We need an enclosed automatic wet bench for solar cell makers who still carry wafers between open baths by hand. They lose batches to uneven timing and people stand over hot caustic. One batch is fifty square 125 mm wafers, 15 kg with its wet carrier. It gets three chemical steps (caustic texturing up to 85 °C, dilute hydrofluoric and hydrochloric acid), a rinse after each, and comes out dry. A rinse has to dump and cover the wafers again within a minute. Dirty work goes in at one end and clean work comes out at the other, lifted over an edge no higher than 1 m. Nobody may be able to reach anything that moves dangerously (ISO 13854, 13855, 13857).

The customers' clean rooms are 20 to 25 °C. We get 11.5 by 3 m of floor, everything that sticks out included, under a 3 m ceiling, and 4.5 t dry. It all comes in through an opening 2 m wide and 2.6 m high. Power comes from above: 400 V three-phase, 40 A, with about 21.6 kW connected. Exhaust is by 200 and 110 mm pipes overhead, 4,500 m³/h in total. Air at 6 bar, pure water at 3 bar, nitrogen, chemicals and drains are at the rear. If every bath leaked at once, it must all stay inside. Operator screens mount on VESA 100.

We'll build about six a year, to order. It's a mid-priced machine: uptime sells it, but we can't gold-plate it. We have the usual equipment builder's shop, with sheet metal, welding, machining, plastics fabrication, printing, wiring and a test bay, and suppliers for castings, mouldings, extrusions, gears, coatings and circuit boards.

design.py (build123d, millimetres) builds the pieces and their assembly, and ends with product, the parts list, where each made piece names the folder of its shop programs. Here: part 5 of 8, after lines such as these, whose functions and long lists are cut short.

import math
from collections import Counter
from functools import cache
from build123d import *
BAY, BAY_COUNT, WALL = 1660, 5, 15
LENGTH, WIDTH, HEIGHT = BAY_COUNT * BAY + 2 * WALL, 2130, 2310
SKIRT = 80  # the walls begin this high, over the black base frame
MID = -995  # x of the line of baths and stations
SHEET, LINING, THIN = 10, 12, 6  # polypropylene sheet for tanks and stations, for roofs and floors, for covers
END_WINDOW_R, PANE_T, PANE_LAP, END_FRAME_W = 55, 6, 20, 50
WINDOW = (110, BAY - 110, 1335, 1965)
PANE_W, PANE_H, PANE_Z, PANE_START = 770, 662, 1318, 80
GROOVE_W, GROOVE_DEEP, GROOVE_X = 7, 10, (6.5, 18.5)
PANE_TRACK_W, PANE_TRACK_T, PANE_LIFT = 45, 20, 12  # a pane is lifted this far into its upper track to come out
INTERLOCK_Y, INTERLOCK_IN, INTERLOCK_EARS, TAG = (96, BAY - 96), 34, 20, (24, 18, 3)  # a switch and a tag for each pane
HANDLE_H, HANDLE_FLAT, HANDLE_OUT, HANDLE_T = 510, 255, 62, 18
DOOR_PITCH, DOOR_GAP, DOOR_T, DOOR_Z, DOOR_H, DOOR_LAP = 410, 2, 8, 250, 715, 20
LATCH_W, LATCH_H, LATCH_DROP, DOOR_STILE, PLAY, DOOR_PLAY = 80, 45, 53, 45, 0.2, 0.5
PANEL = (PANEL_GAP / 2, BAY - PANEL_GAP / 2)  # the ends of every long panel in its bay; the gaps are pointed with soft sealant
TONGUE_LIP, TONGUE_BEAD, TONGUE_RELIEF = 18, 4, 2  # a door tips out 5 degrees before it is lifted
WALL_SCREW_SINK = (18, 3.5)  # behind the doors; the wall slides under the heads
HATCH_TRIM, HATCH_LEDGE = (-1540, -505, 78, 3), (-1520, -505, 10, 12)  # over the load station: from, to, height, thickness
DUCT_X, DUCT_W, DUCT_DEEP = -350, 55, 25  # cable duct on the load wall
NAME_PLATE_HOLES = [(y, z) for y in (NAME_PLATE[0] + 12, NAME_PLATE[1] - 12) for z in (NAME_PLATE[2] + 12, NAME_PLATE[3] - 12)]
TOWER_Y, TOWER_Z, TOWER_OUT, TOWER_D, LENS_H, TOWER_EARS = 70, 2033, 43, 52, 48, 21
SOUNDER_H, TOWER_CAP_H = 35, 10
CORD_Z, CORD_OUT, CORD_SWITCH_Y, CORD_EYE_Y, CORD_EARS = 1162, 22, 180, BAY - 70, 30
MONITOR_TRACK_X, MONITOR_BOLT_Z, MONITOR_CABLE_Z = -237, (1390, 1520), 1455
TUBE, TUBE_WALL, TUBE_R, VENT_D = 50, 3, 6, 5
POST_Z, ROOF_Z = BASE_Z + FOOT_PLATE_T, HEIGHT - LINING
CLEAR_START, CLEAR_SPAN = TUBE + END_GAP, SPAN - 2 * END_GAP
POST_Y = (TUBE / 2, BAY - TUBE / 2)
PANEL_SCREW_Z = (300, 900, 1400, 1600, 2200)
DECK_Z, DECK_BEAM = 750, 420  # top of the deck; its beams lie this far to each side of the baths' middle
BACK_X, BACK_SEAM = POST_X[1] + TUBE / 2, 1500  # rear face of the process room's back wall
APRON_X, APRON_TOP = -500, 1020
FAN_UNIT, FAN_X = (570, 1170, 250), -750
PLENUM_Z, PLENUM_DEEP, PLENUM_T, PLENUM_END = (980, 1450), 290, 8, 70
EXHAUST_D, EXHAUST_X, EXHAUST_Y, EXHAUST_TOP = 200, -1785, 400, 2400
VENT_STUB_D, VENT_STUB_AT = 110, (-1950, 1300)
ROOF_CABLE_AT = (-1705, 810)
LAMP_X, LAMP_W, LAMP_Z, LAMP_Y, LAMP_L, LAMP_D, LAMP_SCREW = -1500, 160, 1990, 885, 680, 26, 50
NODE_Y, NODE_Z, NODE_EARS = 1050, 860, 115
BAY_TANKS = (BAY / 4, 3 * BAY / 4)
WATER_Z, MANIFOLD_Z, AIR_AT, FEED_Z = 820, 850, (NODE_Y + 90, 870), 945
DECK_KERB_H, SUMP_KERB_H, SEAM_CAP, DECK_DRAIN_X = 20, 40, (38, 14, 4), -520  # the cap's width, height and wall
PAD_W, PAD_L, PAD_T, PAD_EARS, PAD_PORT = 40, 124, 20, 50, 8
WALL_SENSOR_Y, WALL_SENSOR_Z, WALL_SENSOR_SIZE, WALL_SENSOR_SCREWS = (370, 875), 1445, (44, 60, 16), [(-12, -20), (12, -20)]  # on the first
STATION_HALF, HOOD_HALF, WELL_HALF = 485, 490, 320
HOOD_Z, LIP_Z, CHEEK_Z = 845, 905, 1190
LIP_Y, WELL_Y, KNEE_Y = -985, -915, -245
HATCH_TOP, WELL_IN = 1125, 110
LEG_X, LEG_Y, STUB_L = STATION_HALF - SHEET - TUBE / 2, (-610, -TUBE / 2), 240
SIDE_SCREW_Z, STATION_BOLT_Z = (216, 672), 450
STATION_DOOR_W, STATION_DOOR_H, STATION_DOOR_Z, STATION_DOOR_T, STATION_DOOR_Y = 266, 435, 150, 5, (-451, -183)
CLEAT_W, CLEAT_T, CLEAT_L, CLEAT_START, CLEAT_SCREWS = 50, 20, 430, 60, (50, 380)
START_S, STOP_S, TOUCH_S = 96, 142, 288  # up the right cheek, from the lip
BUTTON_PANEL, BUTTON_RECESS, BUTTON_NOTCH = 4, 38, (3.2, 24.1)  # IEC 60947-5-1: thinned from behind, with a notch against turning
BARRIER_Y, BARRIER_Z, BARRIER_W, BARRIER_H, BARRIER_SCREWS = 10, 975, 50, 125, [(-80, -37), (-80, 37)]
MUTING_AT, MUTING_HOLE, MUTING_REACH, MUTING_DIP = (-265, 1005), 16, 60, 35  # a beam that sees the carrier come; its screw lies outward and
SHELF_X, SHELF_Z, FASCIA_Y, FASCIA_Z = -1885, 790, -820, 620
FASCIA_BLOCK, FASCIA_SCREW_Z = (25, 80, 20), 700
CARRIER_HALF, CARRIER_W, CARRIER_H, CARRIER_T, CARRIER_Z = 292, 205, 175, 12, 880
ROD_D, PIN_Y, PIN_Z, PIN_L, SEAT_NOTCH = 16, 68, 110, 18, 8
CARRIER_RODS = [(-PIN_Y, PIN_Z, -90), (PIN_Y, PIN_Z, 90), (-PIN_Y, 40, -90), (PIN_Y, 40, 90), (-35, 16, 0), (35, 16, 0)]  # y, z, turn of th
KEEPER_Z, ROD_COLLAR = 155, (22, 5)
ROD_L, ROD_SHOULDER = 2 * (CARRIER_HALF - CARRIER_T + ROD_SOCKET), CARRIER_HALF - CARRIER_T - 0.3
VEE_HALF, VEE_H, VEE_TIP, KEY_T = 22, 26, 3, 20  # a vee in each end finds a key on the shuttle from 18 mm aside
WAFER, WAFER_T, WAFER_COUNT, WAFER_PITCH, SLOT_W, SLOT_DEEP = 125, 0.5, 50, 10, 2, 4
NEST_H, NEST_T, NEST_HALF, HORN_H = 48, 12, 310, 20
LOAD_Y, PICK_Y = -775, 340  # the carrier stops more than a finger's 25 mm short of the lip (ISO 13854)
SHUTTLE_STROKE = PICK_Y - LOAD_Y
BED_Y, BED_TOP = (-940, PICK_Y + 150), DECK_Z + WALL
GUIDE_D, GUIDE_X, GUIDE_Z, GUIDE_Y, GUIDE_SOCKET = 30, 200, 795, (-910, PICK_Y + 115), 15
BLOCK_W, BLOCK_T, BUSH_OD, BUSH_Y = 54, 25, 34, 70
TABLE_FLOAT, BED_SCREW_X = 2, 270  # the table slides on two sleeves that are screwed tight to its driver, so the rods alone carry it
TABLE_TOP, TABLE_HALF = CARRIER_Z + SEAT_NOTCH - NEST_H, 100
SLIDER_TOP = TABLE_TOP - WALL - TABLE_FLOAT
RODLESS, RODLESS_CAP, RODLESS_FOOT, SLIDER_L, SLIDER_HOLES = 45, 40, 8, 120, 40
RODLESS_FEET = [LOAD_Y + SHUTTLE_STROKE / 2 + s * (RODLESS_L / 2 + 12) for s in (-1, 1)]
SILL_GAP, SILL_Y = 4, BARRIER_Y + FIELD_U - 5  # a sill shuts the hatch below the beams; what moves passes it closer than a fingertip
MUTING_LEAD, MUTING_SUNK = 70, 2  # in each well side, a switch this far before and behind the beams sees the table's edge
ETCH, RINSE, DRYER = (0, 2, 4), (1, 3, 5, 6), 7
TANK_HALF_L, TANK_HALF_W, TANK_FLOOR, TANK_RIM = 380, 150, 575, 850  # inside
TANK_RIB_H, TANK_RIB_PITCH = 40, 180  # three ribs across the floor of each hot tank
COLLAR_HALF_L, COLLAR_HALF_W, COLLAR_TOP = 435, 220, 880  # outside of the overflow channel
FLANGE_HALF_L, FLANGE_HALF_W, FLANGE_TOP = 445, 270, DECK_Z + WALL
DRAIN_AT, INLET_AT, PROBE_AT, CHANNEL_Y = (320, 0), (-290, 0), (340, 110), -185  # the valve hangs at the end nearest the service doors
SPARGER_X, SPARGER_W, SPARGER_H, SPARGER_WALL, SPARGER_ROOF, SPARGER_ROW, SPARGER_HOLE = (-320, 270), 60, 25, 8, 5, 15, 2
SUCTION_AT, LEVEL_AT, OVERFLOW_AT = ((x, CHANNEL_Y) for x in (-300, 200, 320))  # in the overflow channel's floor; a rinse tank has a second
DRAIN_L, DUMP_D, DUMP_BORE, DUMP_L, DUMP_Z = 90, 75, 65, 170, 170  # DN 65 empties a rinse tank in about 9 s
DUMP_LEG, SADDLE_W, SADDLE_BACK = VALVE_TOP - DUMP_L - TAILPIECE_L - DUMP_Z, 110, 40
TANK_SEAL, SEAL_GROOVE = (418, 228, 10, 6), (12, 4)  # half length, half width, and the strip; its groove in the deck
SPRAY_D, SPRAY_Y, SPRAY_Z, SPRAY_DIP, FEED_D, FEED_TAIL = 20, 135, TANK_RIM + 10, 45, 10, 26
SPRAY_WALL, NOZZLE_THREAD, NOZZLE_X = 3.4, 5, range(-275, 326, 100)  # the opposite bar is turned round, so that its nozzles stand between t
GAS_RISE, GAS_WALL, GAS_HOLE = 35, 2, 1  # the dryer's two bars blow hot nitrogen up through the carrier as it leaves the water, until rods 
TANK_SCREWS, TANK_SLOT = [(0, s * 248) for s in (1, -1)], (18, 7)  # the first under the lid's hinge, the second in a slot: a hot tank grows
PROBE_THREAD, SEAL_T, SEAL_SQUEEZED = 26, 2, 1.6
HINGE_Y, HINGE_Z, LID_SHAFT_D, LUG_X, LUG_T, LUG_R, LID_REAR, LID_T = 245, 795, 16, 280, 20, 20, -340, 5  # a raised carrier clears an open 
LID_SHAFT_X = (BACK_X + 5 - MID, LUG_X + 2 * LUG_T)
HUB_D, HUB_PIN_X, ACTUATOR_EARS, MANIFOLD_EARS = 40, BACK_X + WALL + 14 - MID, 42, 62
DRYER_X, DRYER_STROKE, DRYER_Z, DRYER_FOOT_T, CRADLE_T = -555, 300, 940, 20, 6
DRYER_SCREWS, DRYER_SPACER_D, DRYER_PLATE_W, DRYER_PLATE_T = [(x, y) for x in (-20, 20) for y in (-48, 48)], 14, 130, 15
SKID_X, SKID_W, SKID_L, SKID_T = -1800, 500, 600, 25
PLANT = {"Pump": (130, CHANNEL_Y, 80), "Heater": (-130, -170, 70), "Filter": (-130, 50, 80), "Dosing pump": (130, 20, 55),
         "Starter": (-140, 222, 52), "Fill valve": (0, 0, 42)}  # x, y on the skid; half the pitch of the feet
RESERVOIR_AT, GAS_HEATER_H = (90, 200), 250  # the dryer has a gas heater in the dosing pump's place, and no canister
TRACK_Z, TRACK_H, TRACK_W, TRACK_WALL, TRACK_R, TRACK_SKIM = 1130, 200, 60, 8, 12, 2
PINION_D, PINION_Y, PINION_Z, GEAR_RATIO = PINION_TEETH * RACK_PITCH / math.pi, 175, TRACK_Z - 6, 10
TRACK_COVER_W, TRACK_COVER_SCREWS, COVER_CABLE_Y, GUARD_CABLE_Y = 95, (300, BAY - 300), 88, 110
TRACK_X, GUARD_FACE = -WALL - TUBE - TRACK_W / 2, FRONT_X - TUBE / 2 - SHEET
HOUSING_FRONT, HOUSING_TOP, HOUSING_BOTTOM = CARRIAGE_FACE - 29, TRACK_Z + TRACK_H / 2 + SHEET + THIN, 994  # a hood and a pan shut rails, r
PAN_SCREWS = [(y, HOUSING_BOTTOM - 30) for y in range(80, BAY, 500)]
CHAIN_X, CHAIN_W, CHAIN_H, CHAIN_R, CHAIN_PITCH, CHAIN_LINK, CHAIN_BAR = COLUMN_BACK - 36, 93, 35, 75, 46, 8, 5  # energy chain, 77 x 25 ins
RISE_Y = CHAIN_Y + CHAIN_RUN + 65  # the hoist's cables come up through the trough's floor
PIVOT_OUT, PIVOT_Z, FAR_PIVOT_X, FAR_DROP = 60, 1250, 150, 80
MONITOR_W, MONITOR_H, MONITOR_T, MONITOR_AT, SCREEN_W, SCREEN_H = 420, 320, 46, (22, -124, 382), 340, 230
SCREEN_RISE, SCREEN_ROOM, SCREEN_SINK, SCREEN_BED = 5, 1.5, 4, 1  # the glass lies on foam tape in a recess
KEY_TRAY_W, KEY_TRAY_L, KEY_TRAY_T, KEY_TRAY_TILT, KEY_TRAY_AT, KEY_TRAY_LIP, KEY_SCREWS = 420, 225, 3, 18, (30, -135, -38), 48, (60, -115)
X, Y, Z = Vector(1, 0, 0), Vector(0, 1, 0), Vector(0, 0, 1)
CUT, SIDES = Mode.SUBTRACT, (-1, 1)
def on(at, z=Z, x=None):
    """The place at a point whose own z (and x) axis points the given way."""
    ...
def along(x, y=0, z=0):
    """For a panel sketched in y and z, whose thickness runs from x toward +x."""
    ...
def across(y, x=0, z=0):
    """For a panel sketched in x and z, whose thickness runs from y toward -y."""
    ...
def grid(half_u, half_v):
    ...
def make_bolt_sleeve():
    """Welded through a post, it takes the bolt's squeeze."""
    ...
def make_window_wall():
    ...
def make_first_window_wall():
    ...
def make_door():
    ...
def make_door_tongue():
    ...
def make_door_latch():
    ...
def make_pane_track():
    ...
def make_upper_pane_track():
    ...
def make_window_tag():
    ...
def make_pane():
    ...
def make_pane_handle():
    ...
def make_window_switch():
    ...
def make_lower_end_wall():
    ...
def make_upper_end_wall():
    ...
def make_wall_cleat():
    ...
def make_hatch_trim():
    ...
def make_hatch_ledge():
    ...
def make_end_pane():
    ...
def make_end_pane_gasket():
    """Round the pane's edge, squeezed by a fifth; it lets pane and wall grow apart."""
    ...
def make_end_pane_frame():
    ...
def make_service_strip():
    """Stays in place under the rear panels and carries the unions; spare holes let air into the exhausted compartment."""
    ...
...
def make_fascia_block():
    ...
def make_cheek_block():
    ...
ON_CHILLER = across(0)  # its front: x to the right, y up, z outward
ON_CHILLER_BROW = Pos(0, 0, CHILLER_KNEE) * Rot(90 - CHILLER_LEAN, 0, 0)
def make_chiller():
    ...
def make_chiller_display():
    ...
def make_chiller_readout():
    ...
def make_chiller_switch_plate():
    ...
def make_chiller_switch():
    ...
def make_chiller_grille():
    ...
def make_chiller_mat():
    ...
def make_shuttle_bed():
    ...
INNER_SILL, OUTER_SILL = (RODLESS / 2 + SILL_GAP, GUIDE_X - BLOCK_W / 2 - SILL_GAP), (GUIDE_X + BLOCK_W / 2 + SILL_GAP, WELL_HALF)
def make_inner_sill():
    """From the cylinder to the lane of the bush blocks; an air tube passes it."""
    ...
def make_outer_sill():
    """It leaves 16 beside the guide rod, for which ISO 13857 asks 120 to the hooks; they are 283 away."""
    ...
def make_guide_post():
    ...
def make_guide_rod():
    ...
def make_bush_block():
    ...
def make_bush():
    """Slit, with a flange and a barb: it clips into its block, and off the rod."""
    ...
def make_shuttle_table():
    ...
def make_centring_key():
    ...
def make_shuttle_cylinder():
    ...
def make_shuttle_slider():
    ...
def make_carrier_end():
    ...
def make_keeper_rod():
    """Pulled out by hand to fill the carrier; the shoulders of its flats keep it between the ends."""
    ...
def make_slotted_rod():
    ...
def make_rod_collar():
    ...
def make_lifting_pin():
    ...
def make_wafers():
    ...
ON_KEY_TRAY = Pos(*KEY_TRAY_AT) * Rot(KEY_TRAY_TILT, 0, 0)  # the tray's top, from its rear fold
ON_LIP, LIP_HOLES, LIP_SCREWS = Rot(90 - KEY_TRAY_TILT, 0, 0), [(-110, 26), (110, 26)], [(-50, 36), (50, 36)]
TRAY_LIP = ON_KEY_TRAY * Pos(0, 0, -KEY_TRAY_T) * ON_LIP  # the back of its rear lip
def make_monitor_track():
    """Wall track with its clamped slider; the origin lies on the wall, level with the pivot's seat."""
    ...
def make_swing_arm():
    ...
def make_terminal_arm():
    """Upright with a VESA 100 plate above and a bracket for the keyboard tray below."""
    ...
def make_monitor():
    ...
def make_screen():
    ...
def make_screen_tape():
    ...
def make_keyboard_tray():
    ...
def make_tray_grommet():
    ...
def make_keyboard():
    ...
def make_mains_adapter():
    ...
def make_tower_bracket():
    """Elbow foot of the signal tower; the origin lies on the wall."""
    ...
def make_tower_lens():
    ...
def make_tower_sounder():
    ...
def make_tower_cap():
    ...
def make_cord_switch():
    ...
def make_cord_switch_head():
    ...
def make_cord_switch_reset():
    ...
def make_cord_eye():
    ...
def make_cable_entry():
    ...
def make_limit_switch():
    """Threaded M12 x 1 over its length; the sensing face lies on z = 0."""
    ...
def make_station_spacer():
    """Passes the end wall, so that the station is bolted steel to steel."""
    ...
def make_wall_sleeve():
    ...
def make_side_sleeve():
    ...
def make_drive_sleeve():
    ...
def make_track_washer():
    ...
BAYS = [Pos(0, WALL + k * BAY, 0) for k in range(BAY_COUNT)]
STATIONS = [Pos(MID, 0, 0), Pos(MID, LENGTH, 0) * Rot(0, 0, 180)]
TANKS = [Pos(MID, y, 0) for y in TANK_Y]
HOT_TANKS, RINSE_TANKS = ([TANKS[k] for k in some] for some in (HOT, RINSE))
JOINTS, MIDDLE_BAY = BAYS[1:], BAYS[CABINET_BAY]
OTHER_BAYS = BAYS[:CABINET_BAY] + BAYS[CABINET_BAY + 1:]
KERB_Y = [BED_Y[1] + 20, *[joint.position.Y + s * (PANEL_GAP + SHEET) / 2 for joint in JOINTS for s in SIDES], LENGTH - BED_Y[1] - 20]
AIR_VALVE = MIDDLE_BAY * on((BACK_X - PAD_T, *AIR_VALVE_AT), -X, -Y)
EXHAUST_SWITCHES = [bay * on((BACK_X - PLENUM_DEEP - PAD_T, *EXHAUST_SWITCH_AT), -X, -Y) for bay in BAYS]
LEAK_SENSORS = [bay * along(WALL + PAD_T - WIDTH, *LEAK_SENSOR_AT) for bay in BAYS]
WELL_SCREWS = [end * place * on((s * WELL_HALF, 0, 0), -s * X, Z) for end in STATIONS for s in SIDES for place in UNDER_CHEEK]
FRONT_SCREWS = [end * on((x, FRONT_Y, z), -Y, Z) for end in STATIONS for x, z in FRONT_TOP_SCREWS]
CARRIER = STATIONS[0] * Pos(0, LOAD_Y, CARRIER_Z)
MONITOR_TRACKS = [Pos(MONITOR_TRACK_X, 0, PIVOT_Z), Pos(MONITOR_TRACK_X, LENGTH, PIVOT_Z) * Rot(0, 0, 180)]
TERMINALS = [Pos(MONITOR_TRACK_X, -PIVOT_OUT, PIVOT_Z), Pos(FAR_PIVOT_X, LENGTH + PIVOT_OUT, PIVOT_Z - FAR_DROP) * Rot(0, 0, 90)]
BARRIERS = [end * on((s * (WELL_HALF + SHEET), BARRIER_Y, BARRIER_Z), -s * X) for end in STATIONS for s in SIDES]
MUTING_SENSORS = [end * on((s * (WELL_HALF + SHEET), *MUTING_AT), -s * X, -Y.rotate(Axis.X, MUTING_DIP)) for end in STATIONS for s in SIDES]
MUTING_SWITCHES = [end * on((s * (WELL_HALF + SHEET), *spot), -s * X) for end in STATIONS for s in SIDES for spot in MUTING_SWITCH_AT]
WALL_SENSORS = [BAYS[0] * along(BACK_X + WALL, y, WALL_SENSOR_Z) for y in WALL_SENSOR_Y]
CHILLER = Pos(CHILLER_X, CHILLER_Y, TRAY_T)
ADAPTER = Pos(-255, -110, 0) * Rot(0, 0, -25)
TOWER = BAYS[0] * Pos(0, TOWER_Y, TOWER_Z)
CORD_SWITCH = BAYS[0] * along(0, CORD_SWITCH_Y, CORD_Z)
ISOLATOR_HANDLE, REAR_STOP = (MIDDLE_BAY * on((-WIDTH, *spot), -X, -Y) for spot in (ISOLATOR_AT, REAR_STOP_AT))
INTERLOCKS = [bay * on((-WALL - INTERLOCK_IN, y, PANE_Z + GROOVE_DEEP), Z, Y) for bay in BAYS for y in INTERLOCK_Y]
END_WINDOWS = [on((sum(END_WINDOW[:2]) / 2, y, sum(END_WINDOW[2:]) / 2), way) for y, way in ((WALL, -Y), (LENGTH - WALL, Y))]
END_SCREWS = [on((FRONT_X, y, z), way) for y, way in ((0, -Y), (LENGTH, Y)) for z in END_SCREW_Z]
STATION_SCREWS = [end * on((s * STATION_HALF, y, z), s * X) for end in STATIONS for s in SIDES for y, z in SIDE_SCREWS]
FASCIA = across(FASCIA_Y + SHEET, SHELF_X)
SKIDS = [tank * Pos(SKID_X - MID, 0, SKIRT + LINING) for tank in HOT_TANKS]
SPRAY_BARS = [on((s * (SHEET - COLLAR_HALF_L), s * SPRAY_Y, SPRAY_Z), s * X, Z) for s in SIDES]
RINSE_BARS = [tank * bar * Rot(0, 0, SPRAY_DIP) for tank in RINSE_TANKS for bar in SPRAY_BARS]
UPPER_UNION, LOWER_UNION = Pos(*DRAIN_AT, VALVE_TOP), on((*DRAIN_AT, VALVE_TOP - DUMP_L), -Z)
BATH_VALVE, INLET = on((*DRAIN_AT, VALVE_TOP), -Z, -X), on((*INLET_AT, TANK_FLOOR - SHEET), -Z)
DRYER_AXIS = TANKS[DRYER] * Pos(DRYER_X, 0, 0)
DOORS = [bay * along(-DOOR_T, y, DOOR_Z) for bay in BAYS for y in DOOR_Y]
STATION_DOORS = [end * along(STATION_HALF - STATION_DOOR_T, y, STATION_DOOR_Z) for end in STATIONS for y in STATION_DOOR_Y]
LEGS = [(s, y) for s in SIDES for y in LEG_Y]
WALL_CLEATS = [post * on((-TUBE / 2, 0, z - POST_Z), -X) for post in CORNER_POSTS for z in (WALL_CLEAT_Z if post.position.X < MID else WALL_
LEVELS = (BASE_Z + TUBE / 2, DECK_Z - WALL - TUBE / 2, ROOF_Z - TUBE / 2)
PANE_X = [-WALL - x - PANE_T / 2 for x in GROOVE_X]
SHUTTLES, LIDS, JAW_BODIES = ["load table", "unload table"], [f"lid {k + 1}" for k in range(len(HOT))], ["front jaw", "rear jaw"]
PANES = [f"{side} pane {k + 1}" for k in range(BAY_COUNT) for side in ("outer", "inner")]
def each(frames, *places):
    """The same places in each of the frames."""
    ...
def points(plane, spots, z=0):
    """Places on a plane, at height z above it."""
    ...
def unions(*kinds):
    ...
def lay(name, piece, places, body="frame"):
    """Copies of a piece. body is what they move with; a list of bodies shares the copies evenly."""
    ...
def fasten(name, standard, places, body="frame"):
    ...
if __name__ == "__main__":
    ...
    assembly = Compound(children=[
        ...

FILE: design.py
        *fasten("Wall screw", "FLANGED M6x12", each(BAYS, *[along(-DOOR_T - WALL_SCREW_SINK[1], y, z) for y in POST_Y for z in PANEL_SCREW_Z[:2]])),  # Wall screw
        *lay("Window wall", make_window_wall(), each(BAYS[1:], along(-WALL))),  # Window wall
        *lay("First window wall", make_first_window_wall(), each(BAYS[:1], along(-WALL))),  # First window wall
        *lay("Door", make_door(), DOORS),  # Door
        *lay("Door latch", make_door_latch(), each(DOORS, Pos(0, DOOR_H - LATCH_DROP, 0))),  # Door latch
        *lay("Door tongue", make_door_tongue(), each(DOORS, Pos(0, DOOR_LAP - TONGUE_LIP, -WALL))),  # Door tongue
        *lay("Pane track", make_pane_track(), each(BAYS, on((-WALL, CLEAR_START, PANE_Z - GROOVE_DEEP), Z, Y))),  # Pane track
        *lay("Upper pane track", make_upper_pane_track(), each(BAYS, on((-WALL, BAY - CLEAR_START, PANE_Z + PANE_H + PANE_TRACK_T), -Z, -Y))),  # Upper pane track
        *lay("Pane", make_pane(), each(BAYS, along(PANE_X[0], PANE_START, PANE_Z), along(PANE_X[1], BAY - PANE_START - PANE_W, PANE_Z)), PANES),  # Pane
        *lay("Pane handle", make_pane_handle(), each(BAYS, *[across(y, x + PANE_T, sum(WINDOW[2:]) / 2) for x, y in zip(PANE_X, (WINDOW[0] + HANDLE_T, WINDOW[1]))]), PANES),  # Pane handle
        *lay("Window tag", make_window_tag(), each(BAYS, *[along(x - TAG[2], y, PANE_Z + GROOVE_DEEP + 3) for x, y in zip(PANE_X, INTERLOCK_Y)]), PANES),  # Window tag
        *lay("Window switch", make_window_switch(), INTERLOCKS),  # Window switch
        *fasten("Window switch screw", "ISO4762 M4x20", each(INTERLOCKS, *[Pos(s * INTERLOCK_EARS, 0, 6) for s in SIDES])),  # Window switch screw
        *lay("Lower end wall", make_lower_end_wall(), [across(WALL), across(LENGTH)]),  # Lower end wall
        *lay("Upper end wall", make_upper_end_wall(), [across(WALL), across(LENGTH)]),  # Upper end wall
        *lay("Wall sleeve", make_wall_sleeve(), each(END_SCREWS, Pos(0, 0, -WALL))),  # Wall sleeve
        *fasten("End wall screw", "FLANGED M6x25", END_SCREWS),  # Long flanged screw
        *lay("Wall cleat", make_wall_cleat(), WALL_CLEATS),  # Wall cleat
        *fasten("Wall cleat screw", "PANEL M6x25", each(WALL_CLEATS, Pos(0, 0, WALL))),  # Panel screw
        *lay("Hatch trim", make_hatch_trim(), [across(0, 0, CHEEK_Z + 2)]),  # Hatch trim
        *lay("Hatch ledge", make_hatch_ledge(), [across(-HATCH_TRIM[3], 0, CHEEK_Z + 2)]),  # Hatch ledge
        *lay("End pane", make_end_pane(), each(END_WINDOWS, Pos(0, 0, -PANE_T))),  # End pane
        *lay("End pane gasket", make_end_pane_gasket(), each(END_WINDOWS, Pos(0, 0, -PANE_T))),  # End pane gasket
        *lay("End pane frame", make_end_pane_frame(), each(END_WINDOWS, Pos(0, 0, -WALL))),  # End pane frame
        *lay("Service strip", make_service_strip(), each(BAYS, along(-WIDTH))),  # Service strip
        *lay("Overflow union", make_overflow_union(), unions("overflow")),  # Overflow union
        *lay("Tube union", make_tube_union(), unions("fill", "air")),  # Tube union
        *lay("Wall union", make_wall_union(), unions("drain", "water", "deck")),  # Wall union
        *lay("Lower rear panel", make_lower_rear_panel(), each(BAYS, along(-WIDTH))),  # Lower rear panel
        *lay("Upper rear panel", make_upper_rear_panel(), each(OTHER_BAYS, along(-WIDTH))),  # Upper rear panel
        *lay("Cabinet rear panel", make_cabinet_rear_panel(), [MIDDLE_BAY * along(-WIDTH)]),  # Cabinet rear panel
        *fasten("Rear panel screw", "PANEL M6x25", each(BAYS, *[on((-WIDTH, y, z), -X) for y in POST_Y for z in PANEL_SCREW_Z[:2] + PANEL_SCREW_Z[2::2]])),  # Panel screw
        *lay("Front roof", make_front_roof(), each(BAYS, Pos(0, 0, ROOF_Z))),  # Front roof
        *lay("Rear roof", make_rear_roof(), each(BAYS, Pos(0, 0, ROOF_Z))),  # Rear roof
        *lay("Fan unit", make_fan_unit(), each(BAYS, Pos(FAN_X, BAY / 2, HEIGHT))),  # Fan unit
        *lay("Roof grommet", make_roof_grommet(), each(BAYS, Pos(*ROOF_CABLE_AT, ROOF_Z))),  # Roof grommet
        *lay("Cable duct", make_cable_duct(), [Pos(DUCT_X, -DUCT_DEEP / 2, SKIRT)]),  # Cable duct
        *lay("Name plate", make_name_plate(), [BAYS[0] * along(0)]),  # Name plate
        *fasten("Name plate screw", "ISO7380 M4x12", points(BAYS[0] * along(2), NAME_PLATE_HOLES)),  # Name plate screw

        *lay("Sump floor", make_sump_floor(), each(BAYS, *[Pos(WALL - WIDTH, y, SKIRT) for y in (CLEAR_START, BAY / 2)])),  # Sump floor
        *lay("Sump kerb", make_sump_kerb(), each(BAYS, *[Pos(WALL - WIDTH, y, SKIRT + LINING) for y in (CLEAR_START, BAY - CLEAR_START - SHEET)])),  # Sump kerb
        *lay("Deck", make_deck(), each(BAYS[1:-1], Pos(MID, BAY / 2, DECK_Z - WALL))),  # Deck
        *lay("First deck", make_first_deck(), [BAYS[0] * Pos(MID, BAY / 2, DECK_Z - WALL)]),  # First deck
        *lay("Last deck", make_last_deck(), [BAYS[-1] * Pos(MID, BAY / 2, DECK_Z - WALL)]),  # Last deck
        *lay("Deck kerb", make_deck_kerb(), [Pos(0, y, DECK_Z) for y in KERB_Y]),  # Deck kerb
        *lay("Seam cap", make_seam_cap(), each(JOINTS, Pos(0, 0, DECK_Z + DECK_KERB_H))),  # Seam cap
        *lay("Deck spigot", make_spigot(), each(BAYS, on((MID + DECK_DRAIN_X, BAY / 2, DECK_Z - WALL), -Z))),  # Deck spigot
        *lay("Trough floor", make_trough_floor(), each(OTHER_BAYS, Pos(0, 0, DECK_Z - WALL))),  # Trough floor
        *lay("Feed floor", make_feed_floor(), [MIDDLE_BAY * Pos(0, 0, DECK_Z - WALL)]),  # Feed floor
        *lay("Lane guard", make_lane_guard(), each(BAYS, along(GUARD_FACE))),  # Lane guard
        *lay("Chain guide", make_chain_guide(), each(BAYS, *[Pos(CHAIN_X + s * (CHAIN_W / 2 + 2 + SHEET / 2), 0, DECK_Z) for s in SIDES])),  # Chain guide
        *lay("Glide bar", make_glide_bar(), [place for place in each(BAYS, *[Pos(CHAIN_X + s * (CHAIN_W / 2 + 2 - WALL / 2), y, DECK_Z) for y in BAY_TANKS for s in SIDES]) if place.position.Y > RISE_Y]),  # Glide bar
        *lay("Apron", make_apron(), each(BAYS, along(APRON_X - SHEET))),  # Apron
        *lay("Track cover", make_track_cover(), each(BAYS, Pos(TRACK_X, 0, TRACK_Z + TRACK_H / 2))),  # Track cover
        *lay("Track hood", make_track_hood(), each(BAYS, across(PANEL[1]))),  # Track hood
        *fasten("Track cover screw", "PANEL M6x25", each(BAYS, *[Pos(TRACK_X, y, HOUSING_TOP) for y in TRACK_COVER_SCREWS])),  # Panel screw
        *lay("Track pan", make_track_pan(), each(BAYS, across(PANEL[1]))),  # Track pan
        *fasten("Track pan screw", "ISO7380 M5x16", each(BAYS, *[on((GUARD_FACE - THIN, y, z), -X) for y, z in PAN_SCREWS])),  # Track pan screw
        *lay("Upper track lip", make_upper_track_lip(), [Pos(HOUSING_FRONT + THIN / 2, 0, PINION_Z)]),  # Upper track lip
        *lay("Lower track lip", make_lower_track_lip(), [Pos(HOUSING_FRONT + THIN / 2, 0, PINION_Z)]),  # Lower track lip
        *lay("Back wall", make_back_wall(), each(BAYS, along(BACK_X))),  # Back wall
        *lay("Upper back wall", make_upper_back_wall(), each(BAYS, along(BACK_X))),  # Upper back wall
        *fasten("Back wall screw", "PANEL M6x25", each(BAYS, *[along(BACK_X + WALL, y, z) for y in POST_Y for z in PANEL_SCREW_Z[1:]])),  # Panel screw
        *lay("Wall sensor", make_wall_sensor(), WALL_SENSORS),  # Wall sensor
        *fasten("Wall sensor screw", "ISO7380 M4x25", each(WALL_SENSORS, *points(Pos(), WALL_SENSOR_SCREWS, WALL_SENSOR_SIZE[2]))),  # Wall sensor screw
        *lay("Plenum", make_plenum(), each(BAYS, across(BAY - PLENUM_END, BACK_X))),  # Plenum
        *lay("Plenum end", make_plenum_end(), each(BAYS, across(PLENUM_END, BACK_X), across(BAY - PLENUM_END + PLENUM_T, BACK_X))),  # Plenum end
        *lay("Exhaust duct", make_exhaust_duct(), each(BAYS, Pos(EXHAUST_X, EXHAUST_Y, PLENUM_Z[1]))),  # Exhaust duct
        *lay("Exhaust damper", make_exhaust_damper(), each(BAYS, Pos(EXHAUST_X, EXHAUST_Y, EXHAUST_TOP))),  # Exhaust damper
        *lay("Vent stub", make_vent_stub(), each(BAYS, Pos(*VENT_STUB_AT, HEIGHT))),  # Vent stub
        *lay("Lamp shade", make_lamp_shade(), each(BAYS, across(LAMP_Y + LINING + LAMP_L, LAMP_X, LAMP_Z))),  # Lamp shade
        *lay("Lamp cap", make_lamp_cap(), each(BAYS, across(LAMP_Y + 2 * LINING + LAMP_L, LAMP_X, LAMP_Z))),  # Lamp cap
        *lay("Lamp door", make_lamp_door(), each(BAYS, on((LAMP_X, LAMP_Y, LAMP_Z), Y, -X))),  # Lamp door
        *fasten("Lamp door screw", "ISO7380 M5x25", each(BAYS, *[Pos(LAMP_X + s * LAMP_SCREW, LAMP_Y + LINING / 2, HEIGHT) for s in SIDES])),  # Lamp door screw
        *fasten("Lamp foot screw", "ISO7380 M3x20", each(BAYS, *points(across(LAMP_Y, LAMP_X, LAMP_Z), LAMP_FOOT_SCREWS))),  # Lamp foot screw
        *lay("Lamp", make_lamp(), each(BAYS, on((LAMP_X, LAMP_Y + LINING - 6, LAMP_Z + LAMP_W / 2), Y))),  # Lamp
        *lay("Bay node", make_bay_node(), each(BAYS, on((BACK_X, NODE_Y, NODE_Z), -X))),  # Bay node
        *fasten("Bay node screw", "ISO4762 M6x20", each(BAYS, *[on((BACK_X - 6, NODE_Y + s * NODE_EARS, NODE_Z), -X) for s in SIDES])),  # Cap screw
        *lay("Mounting pad", make_mounting_pad(), each([AIR_VALVE, *EXHAUST_SWITCHES], Pos(0, 0, -PAD_T))),  # Mounting pad
        *lay("Air dump valve", make_air_dump_valve(), [AIR_VALVE]),  # Air dump valve
        *lay("Exhaust switch", make_exhaust_switch(), EXHAUST_SWITCHES),  # Exhaust switch
        *fasten("Pad screw", "ISO4762 M6x20", each([AIR_VALVE, *EXHAUST_SWITCHES], *[Pos(0, s * PAD_EARS, 6) for s in SIDES])),  # Cap screw
        *lay("Sump pad", make_mounting_pad(), each(LEAK_SENSORS, Pos(0, 0, -PAD_T))),  # Sump pad
        *lay("Leak sensor", make_leak_sensor(), LEAK_SENSORS),  # Leak sensor
        *fasten("Leak sensor screw", "ISO4762 M6x20", each(LEAK_SENSORS, *[Pos(0, s * PAD_EARS, 6) for s in SIDES])),  # Cap screw

        *lay("Tank body", make_tank_body(), each(HOT_TANKS, along(-TANK_HALF_L, 0, TANK_FLOOR))),  # Tank body
        *lay("Rinse body", make_rinse_body(), each(RINSE_TANKS, along(-TANK_HALF_L, 0, TANK_FLOOR))),  # Rinse body
        *lay("Tank end", make_tank_end(), each(TANKS, along(TANK_HALF_L, 0, TANK_FLOOR), along(-TANK_HALF_L - SHEET, 0, TANK_FLOOR))),  # Tank end
        *lay("Tank rib", make_tank_rib(), each(HOT_TANKS, *[Pos(k * TANK_RIB_PITCH, 0, TANK_FLOOR - SHEET - TANK_RIB_H) for k in (-1, 0, 1)])),  # Tank rib
        *lay("Tank flange", make_tank_flange(), each(HOT_TANKS, Pos(0, 0, DECK_Z))),  # Tank flange
        *lay("Rinse flange", make_rinse_flange(), each(RINSE_TANKS, Pos(0, 0, DECK_Z))),  # Rinse flange
        *lay("Tank seal", make_tank_seal(), each(TANKS, Pos(0, 0, DECK_Z - SEAL_GROOVE[1]))),  # Tank seal
        *fasten("Tank screw", "ISO7380 M6x30", each(TANKS, *points(Pos(), TANK_SCREWS, FLANGE_TOP))),  # Tank screw
        *lay("Tank collar", make_tank_collar(), each(TANKS, Pos(0, 0, FLANGE_TOP))),  # Tank collar
        *lay("Feed tail", make_feed_tail(), each(TANKS, *[on((-COLLAR_HALF_L, s * SPRAY_Y, SPRAY_Z), -X) for s in SIDES])),  # Feed tail
        *lay("Nest", make_nest(), each(TANKS[:DRYER], *[across(s * PIN_Y + NEST_T / 2, 0, TANK_FLOOR + NEST_H) for s in SIDES])),  # Nest
        *lay("Sparger", make_sparger(), each(TANKS, on((0, 0, TANK_FLOOR + SPARGER_H), -Z))),  # Sparger
        *lay("Spigot", make_spigot(), each(HOT_TANKS, INLET)),  # Spigot
        *lay("Weir spigot", make_weir_spigot(), each(TANKS, *[on((*spot, DECK_Z), -Z) for spot in (OVERFLOW_AT, SUCTION_AT)])),  # Weir spigot
        *lay("Fill spigot", make_weir_spigot(), each(RINSE_TANKS, INLET)),  # Weir spigot
        *lay("Standpipe", make_standpipe(), each(HOT_TANKS, Pos(*OVERFLOW_AT, FLANGE_TOP))),  # Standpipe
        *lay("Drain tailpiece", make_drain_tailpiece(), each(HOT_TANKS, UPPER_UNION)),  # Drain tailpiece
        *lay("Drain nut", make_drain_nut(), each(HOT_TANKS, UPPER_UNION)),  # Drain nut
        *lay("Drain ring", make_drain_ring(), each(HOT_TANKS, UPPER_UNION)),  # Drain ring
        *lay("Drain valve", make_drain_valve(), each(HOT_TANKS, BATH_VALVE)),  # Drain valve
        *lay("Dump tailpiece", make_dump_tailpiece(), each(RINSE_TANKS, UPPER_UNION)),  # Dump tailpiece
        *lay("Dump nut", make_dump_nut(), each(RINSE_TANKS, UPPER_UNION)),  # Dump nut
        *lay("Dump ring", make_dump_ring(), each(RINSE_TANKS, UPPER_UNION, LOWER_UNION)),  # Dump ring
        *lay("Dump valve", make_dump_valve(), each(RINSE_TANKS, BATH_VALVE)),  # Dump valve
        *lay("Waste tailpiece", make_dump_tailpiece(), each(RINSE_TANKS, LOWER_UNION)),  # Dump tailpiece
        *lay("Waste nut", make_dump_nut(), each(RINSE_TANKS, LOWER_UNION)),  # Dump nut

        *lay("Dump elbow", make_dump_elbow(), each(RINSE_TANKS, Pos(*DRAIN_AT, DUMP_Z))),  # Dump elbow
        *lay("Dump pipe", make_dump_pipe(), each(RINSE_TANKS, on((DRAIN_AT[0] - DUMP_LEG, 0, DUMP_Z), -X))),  # Dump pipe
        *lay("Dump saddle", make_dump_saddle(), each(RINSE_TANKS, along(DRAIN_AT[0] - DUMP_LEG - SADDLE_BACK, 0, DUMP_Z))),  # Dump saddle
        *lay("Water manifold", make_water_manifold(), each(HOT_TANKS, on((BACK_X - MID, 0, MANIFOLD_Z), -X))),  # Water manifold
        *lay("Rinse manifold", make_rinse_manifold(), each(RINSE_TANKS, on((BACK_X - MID, 0, MANIFOLD_Z), -X))),  # Rinse manifold
        *fasten("Manifold screw", "ISO4762 M6x20", each(TANKS, *[on((BACK_X - MID - 6, 0, MANIFOLD_Z + s * MANIFOLD_EARS), -X) for s in SIDES])),  # Cap screw
        *lay("Bath probe", make_bath_probe(), each(TANKS, on((*PROBE_AT, TANK_FLOOR - SHEET - SEAL_SQUEEZED), -Z))),  # Bath probe
        *lay("Weir probe", make_weir_probe(), each(HOT_TANKS, on((*LEVEL_AT, DECK_Z - SEAL_SQUEEZED), -Z))),  # Weir probe
        *lay("Probe seal", make_probe_seal(), each(TANKS, on((*PROBE_AT, TANK_FLOOR - SHEET), -Z)) + each(HOT_TANKS, on((*LEVEL_AT, DECK_Z), -Z))),  # Probe seal
        *lay("Probe nut", make_probe_nut(), each(TANKS, Pos(*PROBE_AT, TANK_FLOOR)) + each(HOT_TANKS, Pos(*LEVEL_AT, FLANGE_TOP))),  # Probe nut
        *lay("Spray bar", make_spray_bar(), RINSE_BARS),  # Spray bar
        *lay("Spray nozzle", make_spray_nozzle(), each(RINSE_BARS, *[on((0, SPRAY_D / 2, COLLAR_HALF_L - SHEET + x), Y) for x in NOZZLE_X])),  # Spray nozzle
        *lay("Gas bar", make_gas_bar(), each([TANKS[DRYER]], *[bar * Rot(0, 0, -GAS_RISE) for bar in SPRAY_BARS])),  # Gas bar
        *lay("Lid", make_lid(), each(HOT_TANKS, Pos(0, HINGE_Y, COLLAR_TOP)), LIDS),  # Lid
        *lay("Lid lug", make_lid_lug(), each(HOT_TANKS, *[along(s * LUG_X - LUG_T / 2, HINGE_Y, HINGE_Z) for s in SIDES]), LIDS),  # Lid lug
        *lay("Lid shaft", make_lid_shaft(), each(HOT_TANKS, along(LID_SHAFT_X[0], HINGE_Y, HINGE_Z)), LIDS),  # Lid shaft
        *lay("Lid pin", make_lid_pin(), each(HOT_TANKS, *[on((x, HINGE_Y + 20, HINGE_Z), -Y) for x in (HUB_PIN_X, -LUG_X, LUG_X)]), LIDS),  # Lid pin
        *lay("Lid bearing", make_lid_bearing(), each(HOT_TANKS, *[on((s * (LUG_X + LUG_T + 0.5) - LUG_T / 2, HINGE_Y, HINGE_Z), X, -Y) for s in SIDES])),  # Lid bearing
        *lay("Lid actuator", make_lid_actuator(), each(HOT_TANKS, along(BACK_X - MID, HINGE_Y, HINGE_Z))),  # Lid actuator
        *lay("Lid actuator hub", make_lid_actuator_hub(), each(HOT_TANKS, along(BACK_X - MID, HINGE_Y, HINGE_Z)), LIDS),  # Lid actuator hub
        *fasten("Lid actuator screw", "PANEL M6x25", each(HOT_TANKS, *[along(BACK_X + WALL - MID, HINGE_Y + s * ACTUATOR_EARS, HINGE_Z) for s in SIDES])),  # Panel screw
        *lay("Dryer plate", make_dryer_plate(), [DRYER_AXIS * Pos(0, 0, DECK_Z - WALL - DRYER_PLATE_T)]),  # Dryer plate
        *lay("Dryer spacer", make_dryer_spacer(), points(DRYER_AXIS, DRYER_SCREWS, DECK_Z - WALL)),  # Dryer spacer
        *lay("Dryer foot", make_dryer_foot(), [DRYER_AXIS * Pos(0, 0, DECK_Z)]),  # Dryer foot
        *lay("Dryer axis", make_dryer_axis(), [DRYER_AXIS * Pos(0, 0, DECK_Z + DRYER_FOOT_T)]),  # Dryer axis
        *fasten("Dryer axis screw", "ISO4762 M8x55", points(DRYER_AXIS, DRYER_SCREWS, DECK_Z + DRYER_FOOT_T + 10)),  # Dryer axis screw
        *lay("Dryer carriage", make_dryer_carriage(), [DRYER_AXIS * Pos(0, 0, DRYER_Z)], "cradle"),  # Dryer carriage
        *lay("Cradle head", make_cradle_head(), [DRYER_AXIS * along(50, 0, DRYER_Z)], "cradle"),  # Cradle head
        *lay("Cradle arm", make_cradle_arm(), [TANKS[DRYER] * across(s * (PIN_Y + (NEST_T - CRADLE_T) / 2) + CRADLE_T / 2, 0, TANK_FLOOR + NEST_H) for s in SIDES], "cradle"),  # Cradle arm
        *fasten("Cradle screw", "ISO4762 M6x16", points(DRYER_AXIS * along(50 + THIN, 0, DRYER_Z), grid(25, 25)), "cradle"),  # Cradle screw
        *lay("Pump skid", make_pump_skid(), SKIDS),  # Pump skid
        *lay("Pump", make_pump(), each(SKIDS, Pos(*PLANT["Pump"][:2], SKID_T))),  # Pump
        *lay("Heater", make_heater(), each(SKIDS, Pos(*PLANT["Heater"][:2], SKID_T))),  # Heater
        *lay("Filter", make_filter(), each(SKIDS, Pos(*PLANT["Filter"][:2], SKID_T))),  # Filter
        *lay("Dosing pump", make_dosing_pump(), each(SKIDS[:-1], Pos(*PLANT["Dosing pump"][:2], SKID_T))),  # Dosing pump
        *lay("Gas heater", make_gas_heater(), each(SKIDS[-1:], Pos(*PLANT["Dosing pump"][:2], SKID_T))),  # Gas heater
        *lay("Fill valve", make_fill_valve(), each(SKIDS, Pos(*PLANT["Fill valve"][:2], SKID_T))),  # Fill valve
        *lay("Starter", make_starter(), each(SKIDS, Pos(*PLANT["Starter"][:2], SKID_T))),  # Starter
        *lay("Reservoir", make_reservoir(), each(SKIDS[:-1], Pos(*RESERVOIR_AT, SKID_T))),  # Reservoir
        *fasten("Skid screw", "ISO4762 M8x30", each(SKIDS, *[Pos(x, y + s * ears, SKID_T + 10) for x, y, ears in PLANT.values() for s in SIDES])),  # Skid screw

        *lay("Station leg", make_station_leg(), each(STATIONS, *[Pos(s * LEG_X, y, POST_Z) * Rot(0, 0, 90 - s * 90) for s, y in LEGS])),  # Station leg
        *lay("Leg cap", make_leg_cap(), each(STATIONS, *[Pos(s * LEG_X, y, DECK_Z) for s, y in LEGS])),  # Leg cap
        *lay("Station runner", make_station_runner(), each(STATIONS, *[on((s * LEG_X, LEG_Y[0] + TUBE / 2, LEVELS[0]), Y, -Z) for s in SIDES])),  # Station runner
        *lay("Station stub", make_station_stub(), each(STATIONS, *[on((s * LEG_X, LEG_Y[0] - TUBE / 2, LEVELS[0]), -Y, -Z) for s in SIDES])),  # Station stub
        *lay("Station cross tube", make_station_cross_tube(), each(STATIONS, *[on((TUBE / 2 - LEG_X, y, z), X, -Z) for y, z in ((LEG_Y[0] - STUB_L, LEVELS[0]), (LEG_Y[0], DECK_Z - TUBE / 2))])),  # Station cross tube
        *lay("Bed tube", make_bed_tube(), each(STATIONS, on((TUBE / 2 - LEG_X, LEG_Y[1], DECK_Z - TUBE / 2), X, -Z))),  # Bed tube
        *lay("Leg sleeve", make_bolt_sleeve(), each(STATIONS, *[across(0, s * LEG_X, STATION_BOLT_Z) for s in SIDES])),  # Leg sleeve
        *lay("Station spacer", make_station_spacer(), each(STATIONS, *[across(WALL, s * LEG_X, STATION_BOLT_Z) for s in SIDES])),  # Station spacer
        *fasten("Station bolt", "ISO4762 M12x130", each(STATIONS, *[across(-TUBE, s * LEG_X, STATION_BOLT_Z) for s in SIDES])),  # Station bolt
        *fasten("Station nut", "ISO4032 M12", each(STATIONS, *[on((s * LEG_X, WALL + TUBE, STATION_BOLT_Z), Y) for s in SIDES])),  # Frame nut
        *lay("Station side", make_station_side(), each(STATIONS, along(-STATION_HALF))),  # Station side
        *lay("Station door side", make_station_door_side(), each(STATIONS, along(STATION_HALF - SHEET))),  # Station door side
        *lay("Side sleeve", make_side_sleeve(), each(STATION_SCREWS, Pos(0, 0, -SHEET))),  # Side sleeve
        *fasten("Station side screw", "FLANGED M6x20", STATION_SCREWS),  # Flanged screw
        *lay("Station door", make_station_door(), STATION_DOORS),  # Station door
        *lay("Station tongue", make_station_tongue(), each(STATION_DOORS, Pos(0, DOOR_LAP - TONGUE_LIP, -WALL))),  # Station tongue
        *lay("Station latch", make_station_latch(), each(STATION_DOORS, Pos(0, STATION_DOOR_H - LATCH_DROP, 0))),  # Station latch
        *lay("Station front", make_station_front(), each(STATIONS, along(-STATION_HALF))),  # Station front
        *lay("Cleat", make_cleat(), each(STATIONS, *[ON_FRONT * Pos(s * CLEAT_X, CLEAT_START, -SHEET - CLEAT_T) for s in SIDES])),  # Cleat
        *lay("Front block", make_fascia_block(), each(FRONT_SCREWS, Pos(0, 0, -SHEET - FASCIA_BLOCK[2]))),  # Front block
        *fasten("Station front screw", "FLANGED M6x25", each(STATIONS, *[ON_FRONT * Pos(s * CLEAT_X, CLEAT_START + v) for s in SIDES for v in CLEAT_SCREWS]) + FRONT_SCREWS),  # Long flanged screw
        *lay("Hood side", make_hood_side(), each(STATIONS, along(-HOOD_HALF), along(HOOD_HALF - SHEET))),  # Hood side
        *lay("Well side", make_well_side(), each(STATIONS, along(-WELL_HALF - SHEET), along(WELL_HALF))),  # Well side
        *lay("Cheek", make_cheek(), each(STATIONS, along(-HOOD_HALF))),  # Cheek
        *lay("Control cheek", make_control_cheek(), each(STATIONS, along(WELL_HALF))),  # Control cheek
        *lay("Cheek block", make_cheek_block(), each(WELL_SCREWS, Pos(0, 0, -SHEET - WALL))),  # Cheek block
        *fasten("Well screw", "ISO7380 M6x25", WELL_SCREWS),  # Well screw
        *lay("Lip top", make_lip_top(), each(STATIONS, Pos(0, LIP_Y + SHEET, LIP_Z - SHEET))),  # Lip top
        *lay("Lip front", make_lip_front(), each(STATIONS, across(LIP_Y + SHEET, 0, HOOD_Z))),  # Lip front
        *lay("Lintel", make_lintel(), each(STATIONS, across(0, 0, HATCH_TOP))),  # Lintel
        *lay("Light barrier", make_light_barrier(), BARRIERS),  # Light barrier
        *fasten("Light barrier screw", "ISO4762 M4x12", each(BARRIERS, *[on((u, v, -4), -Z) for u, v in BARRIER_SCREWS])),  # Light barrier screw
        *lay("Muting sensor", make_muting_sensor(), MUTING_SENSORS),  # Muting sensor
        *fasten("Muting sensor screw", "FLANGED M6x20", each(MUTING_SENSORS, Pos(MUTING_REACH, 0, SHEET))),  # Flanged screw
        *lay("Muting switch", make_limit_switch(), each(MUTING_SWITCHES, Pos(0, 0, SHEET - MUTING_SUNK))),  # Limit switch
        *fasten("Muting switch nut", "ISO4035 M12x1", each(MUTING_SWITCHES, on((0, 0, 0), -Z))),  # Switch nut
        *lay("Touch panel", make_touch_panel(), each(STATIONS, ON_CHEEK * Pos(0, TOUCH_S))),  # Touch panel
        *lay("Panel clamp", make_panel_clamp(), each(STATIONS, ON_CHEEK * Pos(0, TOUCH_S, -SHEET))),  # Panel clamp
        *lay("Stop button", make_stop_button(), [*each(STATIONS, ON_CHEEK * Pos(0, STOP_S)), REAR_STOP]),  # Stop button
        *lay("Stop collar", make_stop_collar(), [*each(STATIONS, ON_CHEEK * Pos(0, STOP_S)), REAR_STOP]),  # Stop collar
        *lay("Start button", make_start_button(), each(STATIONS, ON_CHEEK * Pos(0, START_S), ON_LEFT_CHEEK)),  # Start button
        *lay("Button nut", make_button_nut(), each([*each(STATIONS, ON_CHEEK * Pos(0, START_S), ON_CHEEK * Pos(0, STOP_S), ON_LEFT_CHEEK), REAR_STOP, ISOLATOR_HANDLE], Pos(0, 0, -BUTTON_PANEL - 6))),  # Button nut
        *lay("Shelf top", make_shelf_top(), [Pos(SHELF_X, 0, SHELF_Z - SHEET)]),  # Shelf top
        *lay("Shelf side", make_shelf_side(), [along(SHELF_X)]),  # Shelf side
        *lay("Fascia block", make_fascia_block(), points(FASCIA, FASCIA_SCREWS, -FASCIA_BLOCK[2])),  # Fascia block
        *lay("Shelf fascia", make_shelf_fascia(), [FASCIA]),  # Shelf fascia
        *fasten("Fascia screw", "ISO10642 M6x25", points(FASCIA, FASCIA_SCREWS, SHEET)),  # Fascia screw
        *lay("Chiller", make_chiller(), [CHILLER]),  # Chiller
        *lay("Chiller display", make_chiller_display(), [CHILLER * ON_CHILLER_BROW]),  # Chiller display
        *lay("Chiller readout", make_chiller_readout(), [CHILLER * ON_CHILLER_BROW * Pos(0, 0, 3)]),  # Chiller readout
        *lay("Chiller switch plate", make_chiller_switch_plate(), [CHILLER * ON_CHILLER]),  # Chiller switch plate
        *lay("Chiller switch", make_chiller_switch(), [CHILLER * ON_CHILLER]),  # Chiller switch
        *lay("Chiller grille", make_chiller_grille(), [CHILLER * ON_CHILLER]),  # Chiller grille
        *lay("Chiller mat", make_chiller_mat(), [CHILLER * ON_CHILLER]),  # Chiller mat

        *lay("Shuttle bed", make_shuttle_bed(), each(STATIONS, Pos(0, 0, DECK_Z))),  # Shuttle bed
        *fasten("Bed screw", "PANEL M6x25", each(STATIONS, *[Pos(s * BED_SCREW_X, LEG_Y[1], BED_TOP) for s in SIDES])),  # Panel screw
        *lay("Inner sill", make_inner_sill(), each(STATIONS, *[across(SILL_Y, s * sum(INNER_SILL) / 2, BED_TOP) for s in SIDES])),  # Inner sill
        *lay("Outer sill", make_outer_sill(), each(STATIONS, *[across(SILL_Y, s * sum(OUTER_SILL) / 2, BED_TOP) for s in SIDES])),  # Outer sill
        *lay("Guide post", make_guide_post(), each(STATIONS, *[place for s in SIDES for place in (on((s * GUIDE_X, GUIDE_Y[0] - BLOCK_T, GUIDE_Z), Y, -X), across(GUIDE_Y[1] + BLOCK_T, s * GUIDE_X, GUIDE_Z))])),  # Guide post
        *lay("Guide rod", make_guide_rod(), each(STATIONS, *[on((s * GUIDE_X, GUIDE_Y[0] - GUIDE_SOCKET, GUIDE_Z), Y) for s in SIDES])),  # Guide rod
        *fasten("Guide rod screw", "ISO4026 M6x12", each(STATIONS, *[Pos(s * GUIDE_X, GUIDE_Y[0] - GUIDE_SOCKET / 2, GUIDE_Z + GUIDE_D / 2 + 12) for s in SIDES])),  # Guide rod screw
        *lay("Shuttle cylinder", make_shuttle_cylinder(), each(STATIONS, Pos(0, LOAD_Y + SHUTTLE_STROKE / 2, BED_TOP))),  # Shuttle cylinder
        *fasten("Shuttle cylinder screw", "ISO4762 M6x20", each(STATIONS, *[Pos(0, y, BED_TOP + RODLESS_FOOT) for y in RODLESS_FEET])),  # Cap screw
        *lay("Shuttle slider", make_shuttle_slider(), each(STATIONS, Pos(0, LOAD_Y, BED_TOP)), SHUTTLES),  # Shuttle slider
        *lay("Shuttle table", make_shuttle_table(), each(STATIONS, Pos(0, LOAD_Y, TABLE_TOP - WALL)), SHUTTLES),  # Shuttle table
        *lay("Drive sleeve", make_drive_sleeve(), each(STATIONS, *[Pos(0, LOAD_Y + s * SLIDER_HOLES, SLIDER_TOP) for s in SIDES]), SHUTTLES),  # Drive sleeve
        *fasten("Shuttle table screw", "PANEL M6x30", each(STATIONS, *[Pos(0, LOAD_Y + s * SLIDER_HOLES, TABLE_TOP + TABLE_FLOAT) for s in SIDES]), SHUTTLES),  # Shuttle table screw
        *lay("Bush block", make_bush_block(), each(STATIONS, *[across(LOAD_Y + y + BLOCK_T / 2, x, GUIDE_Z) for x, y in grid(GUIDE_X, BUSH_Y)]), SHUTTLES),  # Bush block
        *lay("Bush", make_bush(), each(STATIONS, *[across(LOAD_Y + y + BLOCK_T / 2, x, GUIDE_Z) for x, y in grid(GUIDE_X, BUSH_Y)]), SHUTTLES),  # Bush
        *lay("Table nest", make_nest(), each(STATIONS, *[across(LOAD_Y + s * PIN_Y + NEST_T / 2, 0, TABLE_TOP + NEST_H) for s in SIDES]), SHUTTLES),  # Table nest
        *lay("Centring key", make_centring_key(), each(STATIONS, *[along(s * (CARRIER_HALF - CARRIER_T / 2) - KEY_T / 2, LOAD_Y, CARRIER_Z) for s in SIDES]), SHUTTLES),  # Centring key
        *lay("Carrier end", make_carrier_end(), each([CARRIER], along(-CARRIER_HALF), on((CARRIER_HALF, 0, 0), -X, -Y)), "carrier"),  # Carrier end
        *lay("Slotted rod", make_slotted_rod(), each([CARRIER], *[Pos(0, y, z) * Rot(turn, 0, 0) for y, z, turn in CARRIER_RODS]), "carrier"),  # Slotted rod
        *lay("Rod collar", make_rod_collar(), each([CARRIER], *[on((s * ROD_SHOULDER, y, z), -s * X) for s in SIDES for y, z, _ in CARRIER_RODS]), "carrier"),  # Rod collar
        *lay("Keeper rod", make_keeper_rod(), each([CARRIER], Pos(0, 0, KEEPER_Z) * Rot(90, 0, 0)), "carrier"),  # Keeper rod
        *lay("Lifting pin", make_lifting_pin(), each([CARRIER], *[on((s * CARRIER_HALF, y, z), s * X) for s in SIDES for y, z, _ in CARRIER_RODS[:2]]), "carrier"),  # Lifting pin
        *fasten("Lifting pin screw", "ISO7380 M6x40", each([CARRIER], *[on((s * (CARRIER_HALF + PIN_L), y, z), s * X) for s in SIDES for y, z, _ in CARRIER_RODS[:2]]), "carrier"),  # Lifting pin screw
        *fasten("Carrier screw", "ISO7380 M6x20", each([CARRIER], *[on((s * CARRIER_HALF, y, z), s * X) for s in SIDES for y, z, _ in CARRIER_RODS[2:]]), "carrier"),  # Carrier screw
        *lay("Wafers", make_wafers(), each([CARRIER], Pos(0, 0, CARRIER_RODS[-1][1] + ROD_D / 2 - SLOT_DEEP)), "carrier"),  # Wafers

        *lay("Monitor track", make_monitor_track(), MONITOR_TRACKS),  # Monitor track
        *fasten("Monitor track bolt", "ISO4762 M8x35", each(MONITOR_TRACKS, *[across(-8, 0, z - PIVOT_Z) for z in MONITOR_BOLT_Z])),  # Monitor track bolt
        *lay("Track washer", make_track_washer(), each(MONITOR_TRACKS, *[on((0, WALL, z - PIVOT_Z), Y) for z in MONITOR_BOLT_Z])),  # Track washer
        *fasten("Monitor track nut", "ISO4032 M8", each(MONITOR_TRACKS, *[on((0, WALL + 2, z - PIVOT_Z), Y) for z in MONITOR_BOLT_Z])),  # Monitor track nut
        *lay("Swing arm", make_swing_arm(), [Pos(MONITOR_TRACK_X, LENGTH + PIVOT_OUT, PIVOT_Z)]),  # Swing arm
        *lay("Terminal arm", make_terminal_arm(), TERMINALS),  # Terminal arm
        *lay("Monitor", make_monitor(), each(TERMINALS, on(MONITOR_AT, -Y))),  # Monitor
        *lay("Screen tape", make_screen_tape(), each(TERMINALS, on(MONITOR_AT, -Y) * Pos(0, SCREEN_RISE, MONITOR_T - SCREEN_SINK))),  # Screen tape
        *lay("Screen", make_screen(), each(TERMINALS, on(MONITOR_AT, -Y) * Pos(0, SCREEN_RISE, MONITOR_T - SCREEN_SINK + SCREEN_BED))),  # Screen
        *fasten("Monitor screw", "ISO4762 M4x12", each(TERMINALS, *points(on(MONITOR_AT, Y), grid(50, 50), 4))),  # Monitor screw
        *lay("Keyboard tray", make_keyboard_tray(), each(TERMINALS, ON_KEY_TRAY * along(-KEY_TRAY_W / 2, 0, -KEY_TRAY_T))),  # Keyboard tray
        *lay("Tray grommet", make_tray_grommet(), each(TERMINALS, *points(TRAY_LIP, LIP_HOLES))),  # Tray grommet
        *fasten("Tray screw", "ISO7380 M5x12", each(TERMINALS, *points(TRAY_LIP, LIP_SCREWS, KEY_TRAY_T))),  # Tray screw
        *lay("Keyboard", make_keyboard(), each(TERMINALS, ON_KEY_TRAY * Pos(0, KEY_SCREWS[1]))),  # Keyboard
        *fasten("Keyboard screw", "ISO4762 M5x16", each(TERMINALS, *[ON_KEY_TRAY * on((s * KEY_SCREWS[0], KEY_SCREWS[1], -KEY_TRAY_T - 6), -Z) for s in SIDES])),  # Keyboard screw
        *lay("Mains adapter", make_mains_adapter(), [ADAPTER]),  # Mains adapter
        *lay("Tower bracket", make_tower_bracket(), [TOWER]),  # Tower bracket
        *lay("Green lens", make_tower_lens(), [TOWER * Pos(TOWER_OUT, 0, 72)]),  # Green lens
        *lay("Amber lens", make_tower_lens(), [TOWER * Pos(TOWER_OUT, 0, 72 + LENS_H)]),  # Amber lens
        *lay("Red lens", make_tower_lens(), [TOWER * Pos(TOWER_OUT, 0, 72 + 2 * LENS_H)]),  # Red lens
        *lay("Tower sounder", make_tower_sounder(), [TOWER * Pos(TOWER_OUT, 0, 72 + 3 * LENS_H)]),  # Tower sounder
        *lay("Tower cap", make_tower_cap(), [TOWER * Pos(TOWER_OUT, 0, 72 + 3 * LENS_H + SOUNDER_H)]),  # Tower cap
        *fasten("Tower screw", "ISO7380 M4x16", [TOWER * along(6, s * TOWER_EARS) for s in SIDES]),  # Tower screw
        *lay("Cord switch", make_cord_switch(), [CORD_SWITCH]),  # Cord switch
        *lay("Cord switch head", make_cord_switch_head(), [CORD_SWITCH]),  # Cord switch head
        *lay("Cord switch reset", make_cord_switch_reset(), [CORD_SWITCH]),  # Cord switch reset
        *fasten("Cord switch screw", "ISO4762 M5x55", points(CORD_SWITCH, [(s * CORD_EARS, 0) for s in SIDES], 2 * CORD_OUT)),  # Cord switch screw
        *lay("Cord eye", make_cord_eye(), each(BAYS, along(0, CORD_EYE_Y, CORD_Z))),  # Cord eye
        *lay("Cable entry", make_cable_entry(), [BAYS[0] * along(0, TOWER_Y, CORD_Z)]),  # Cable entry
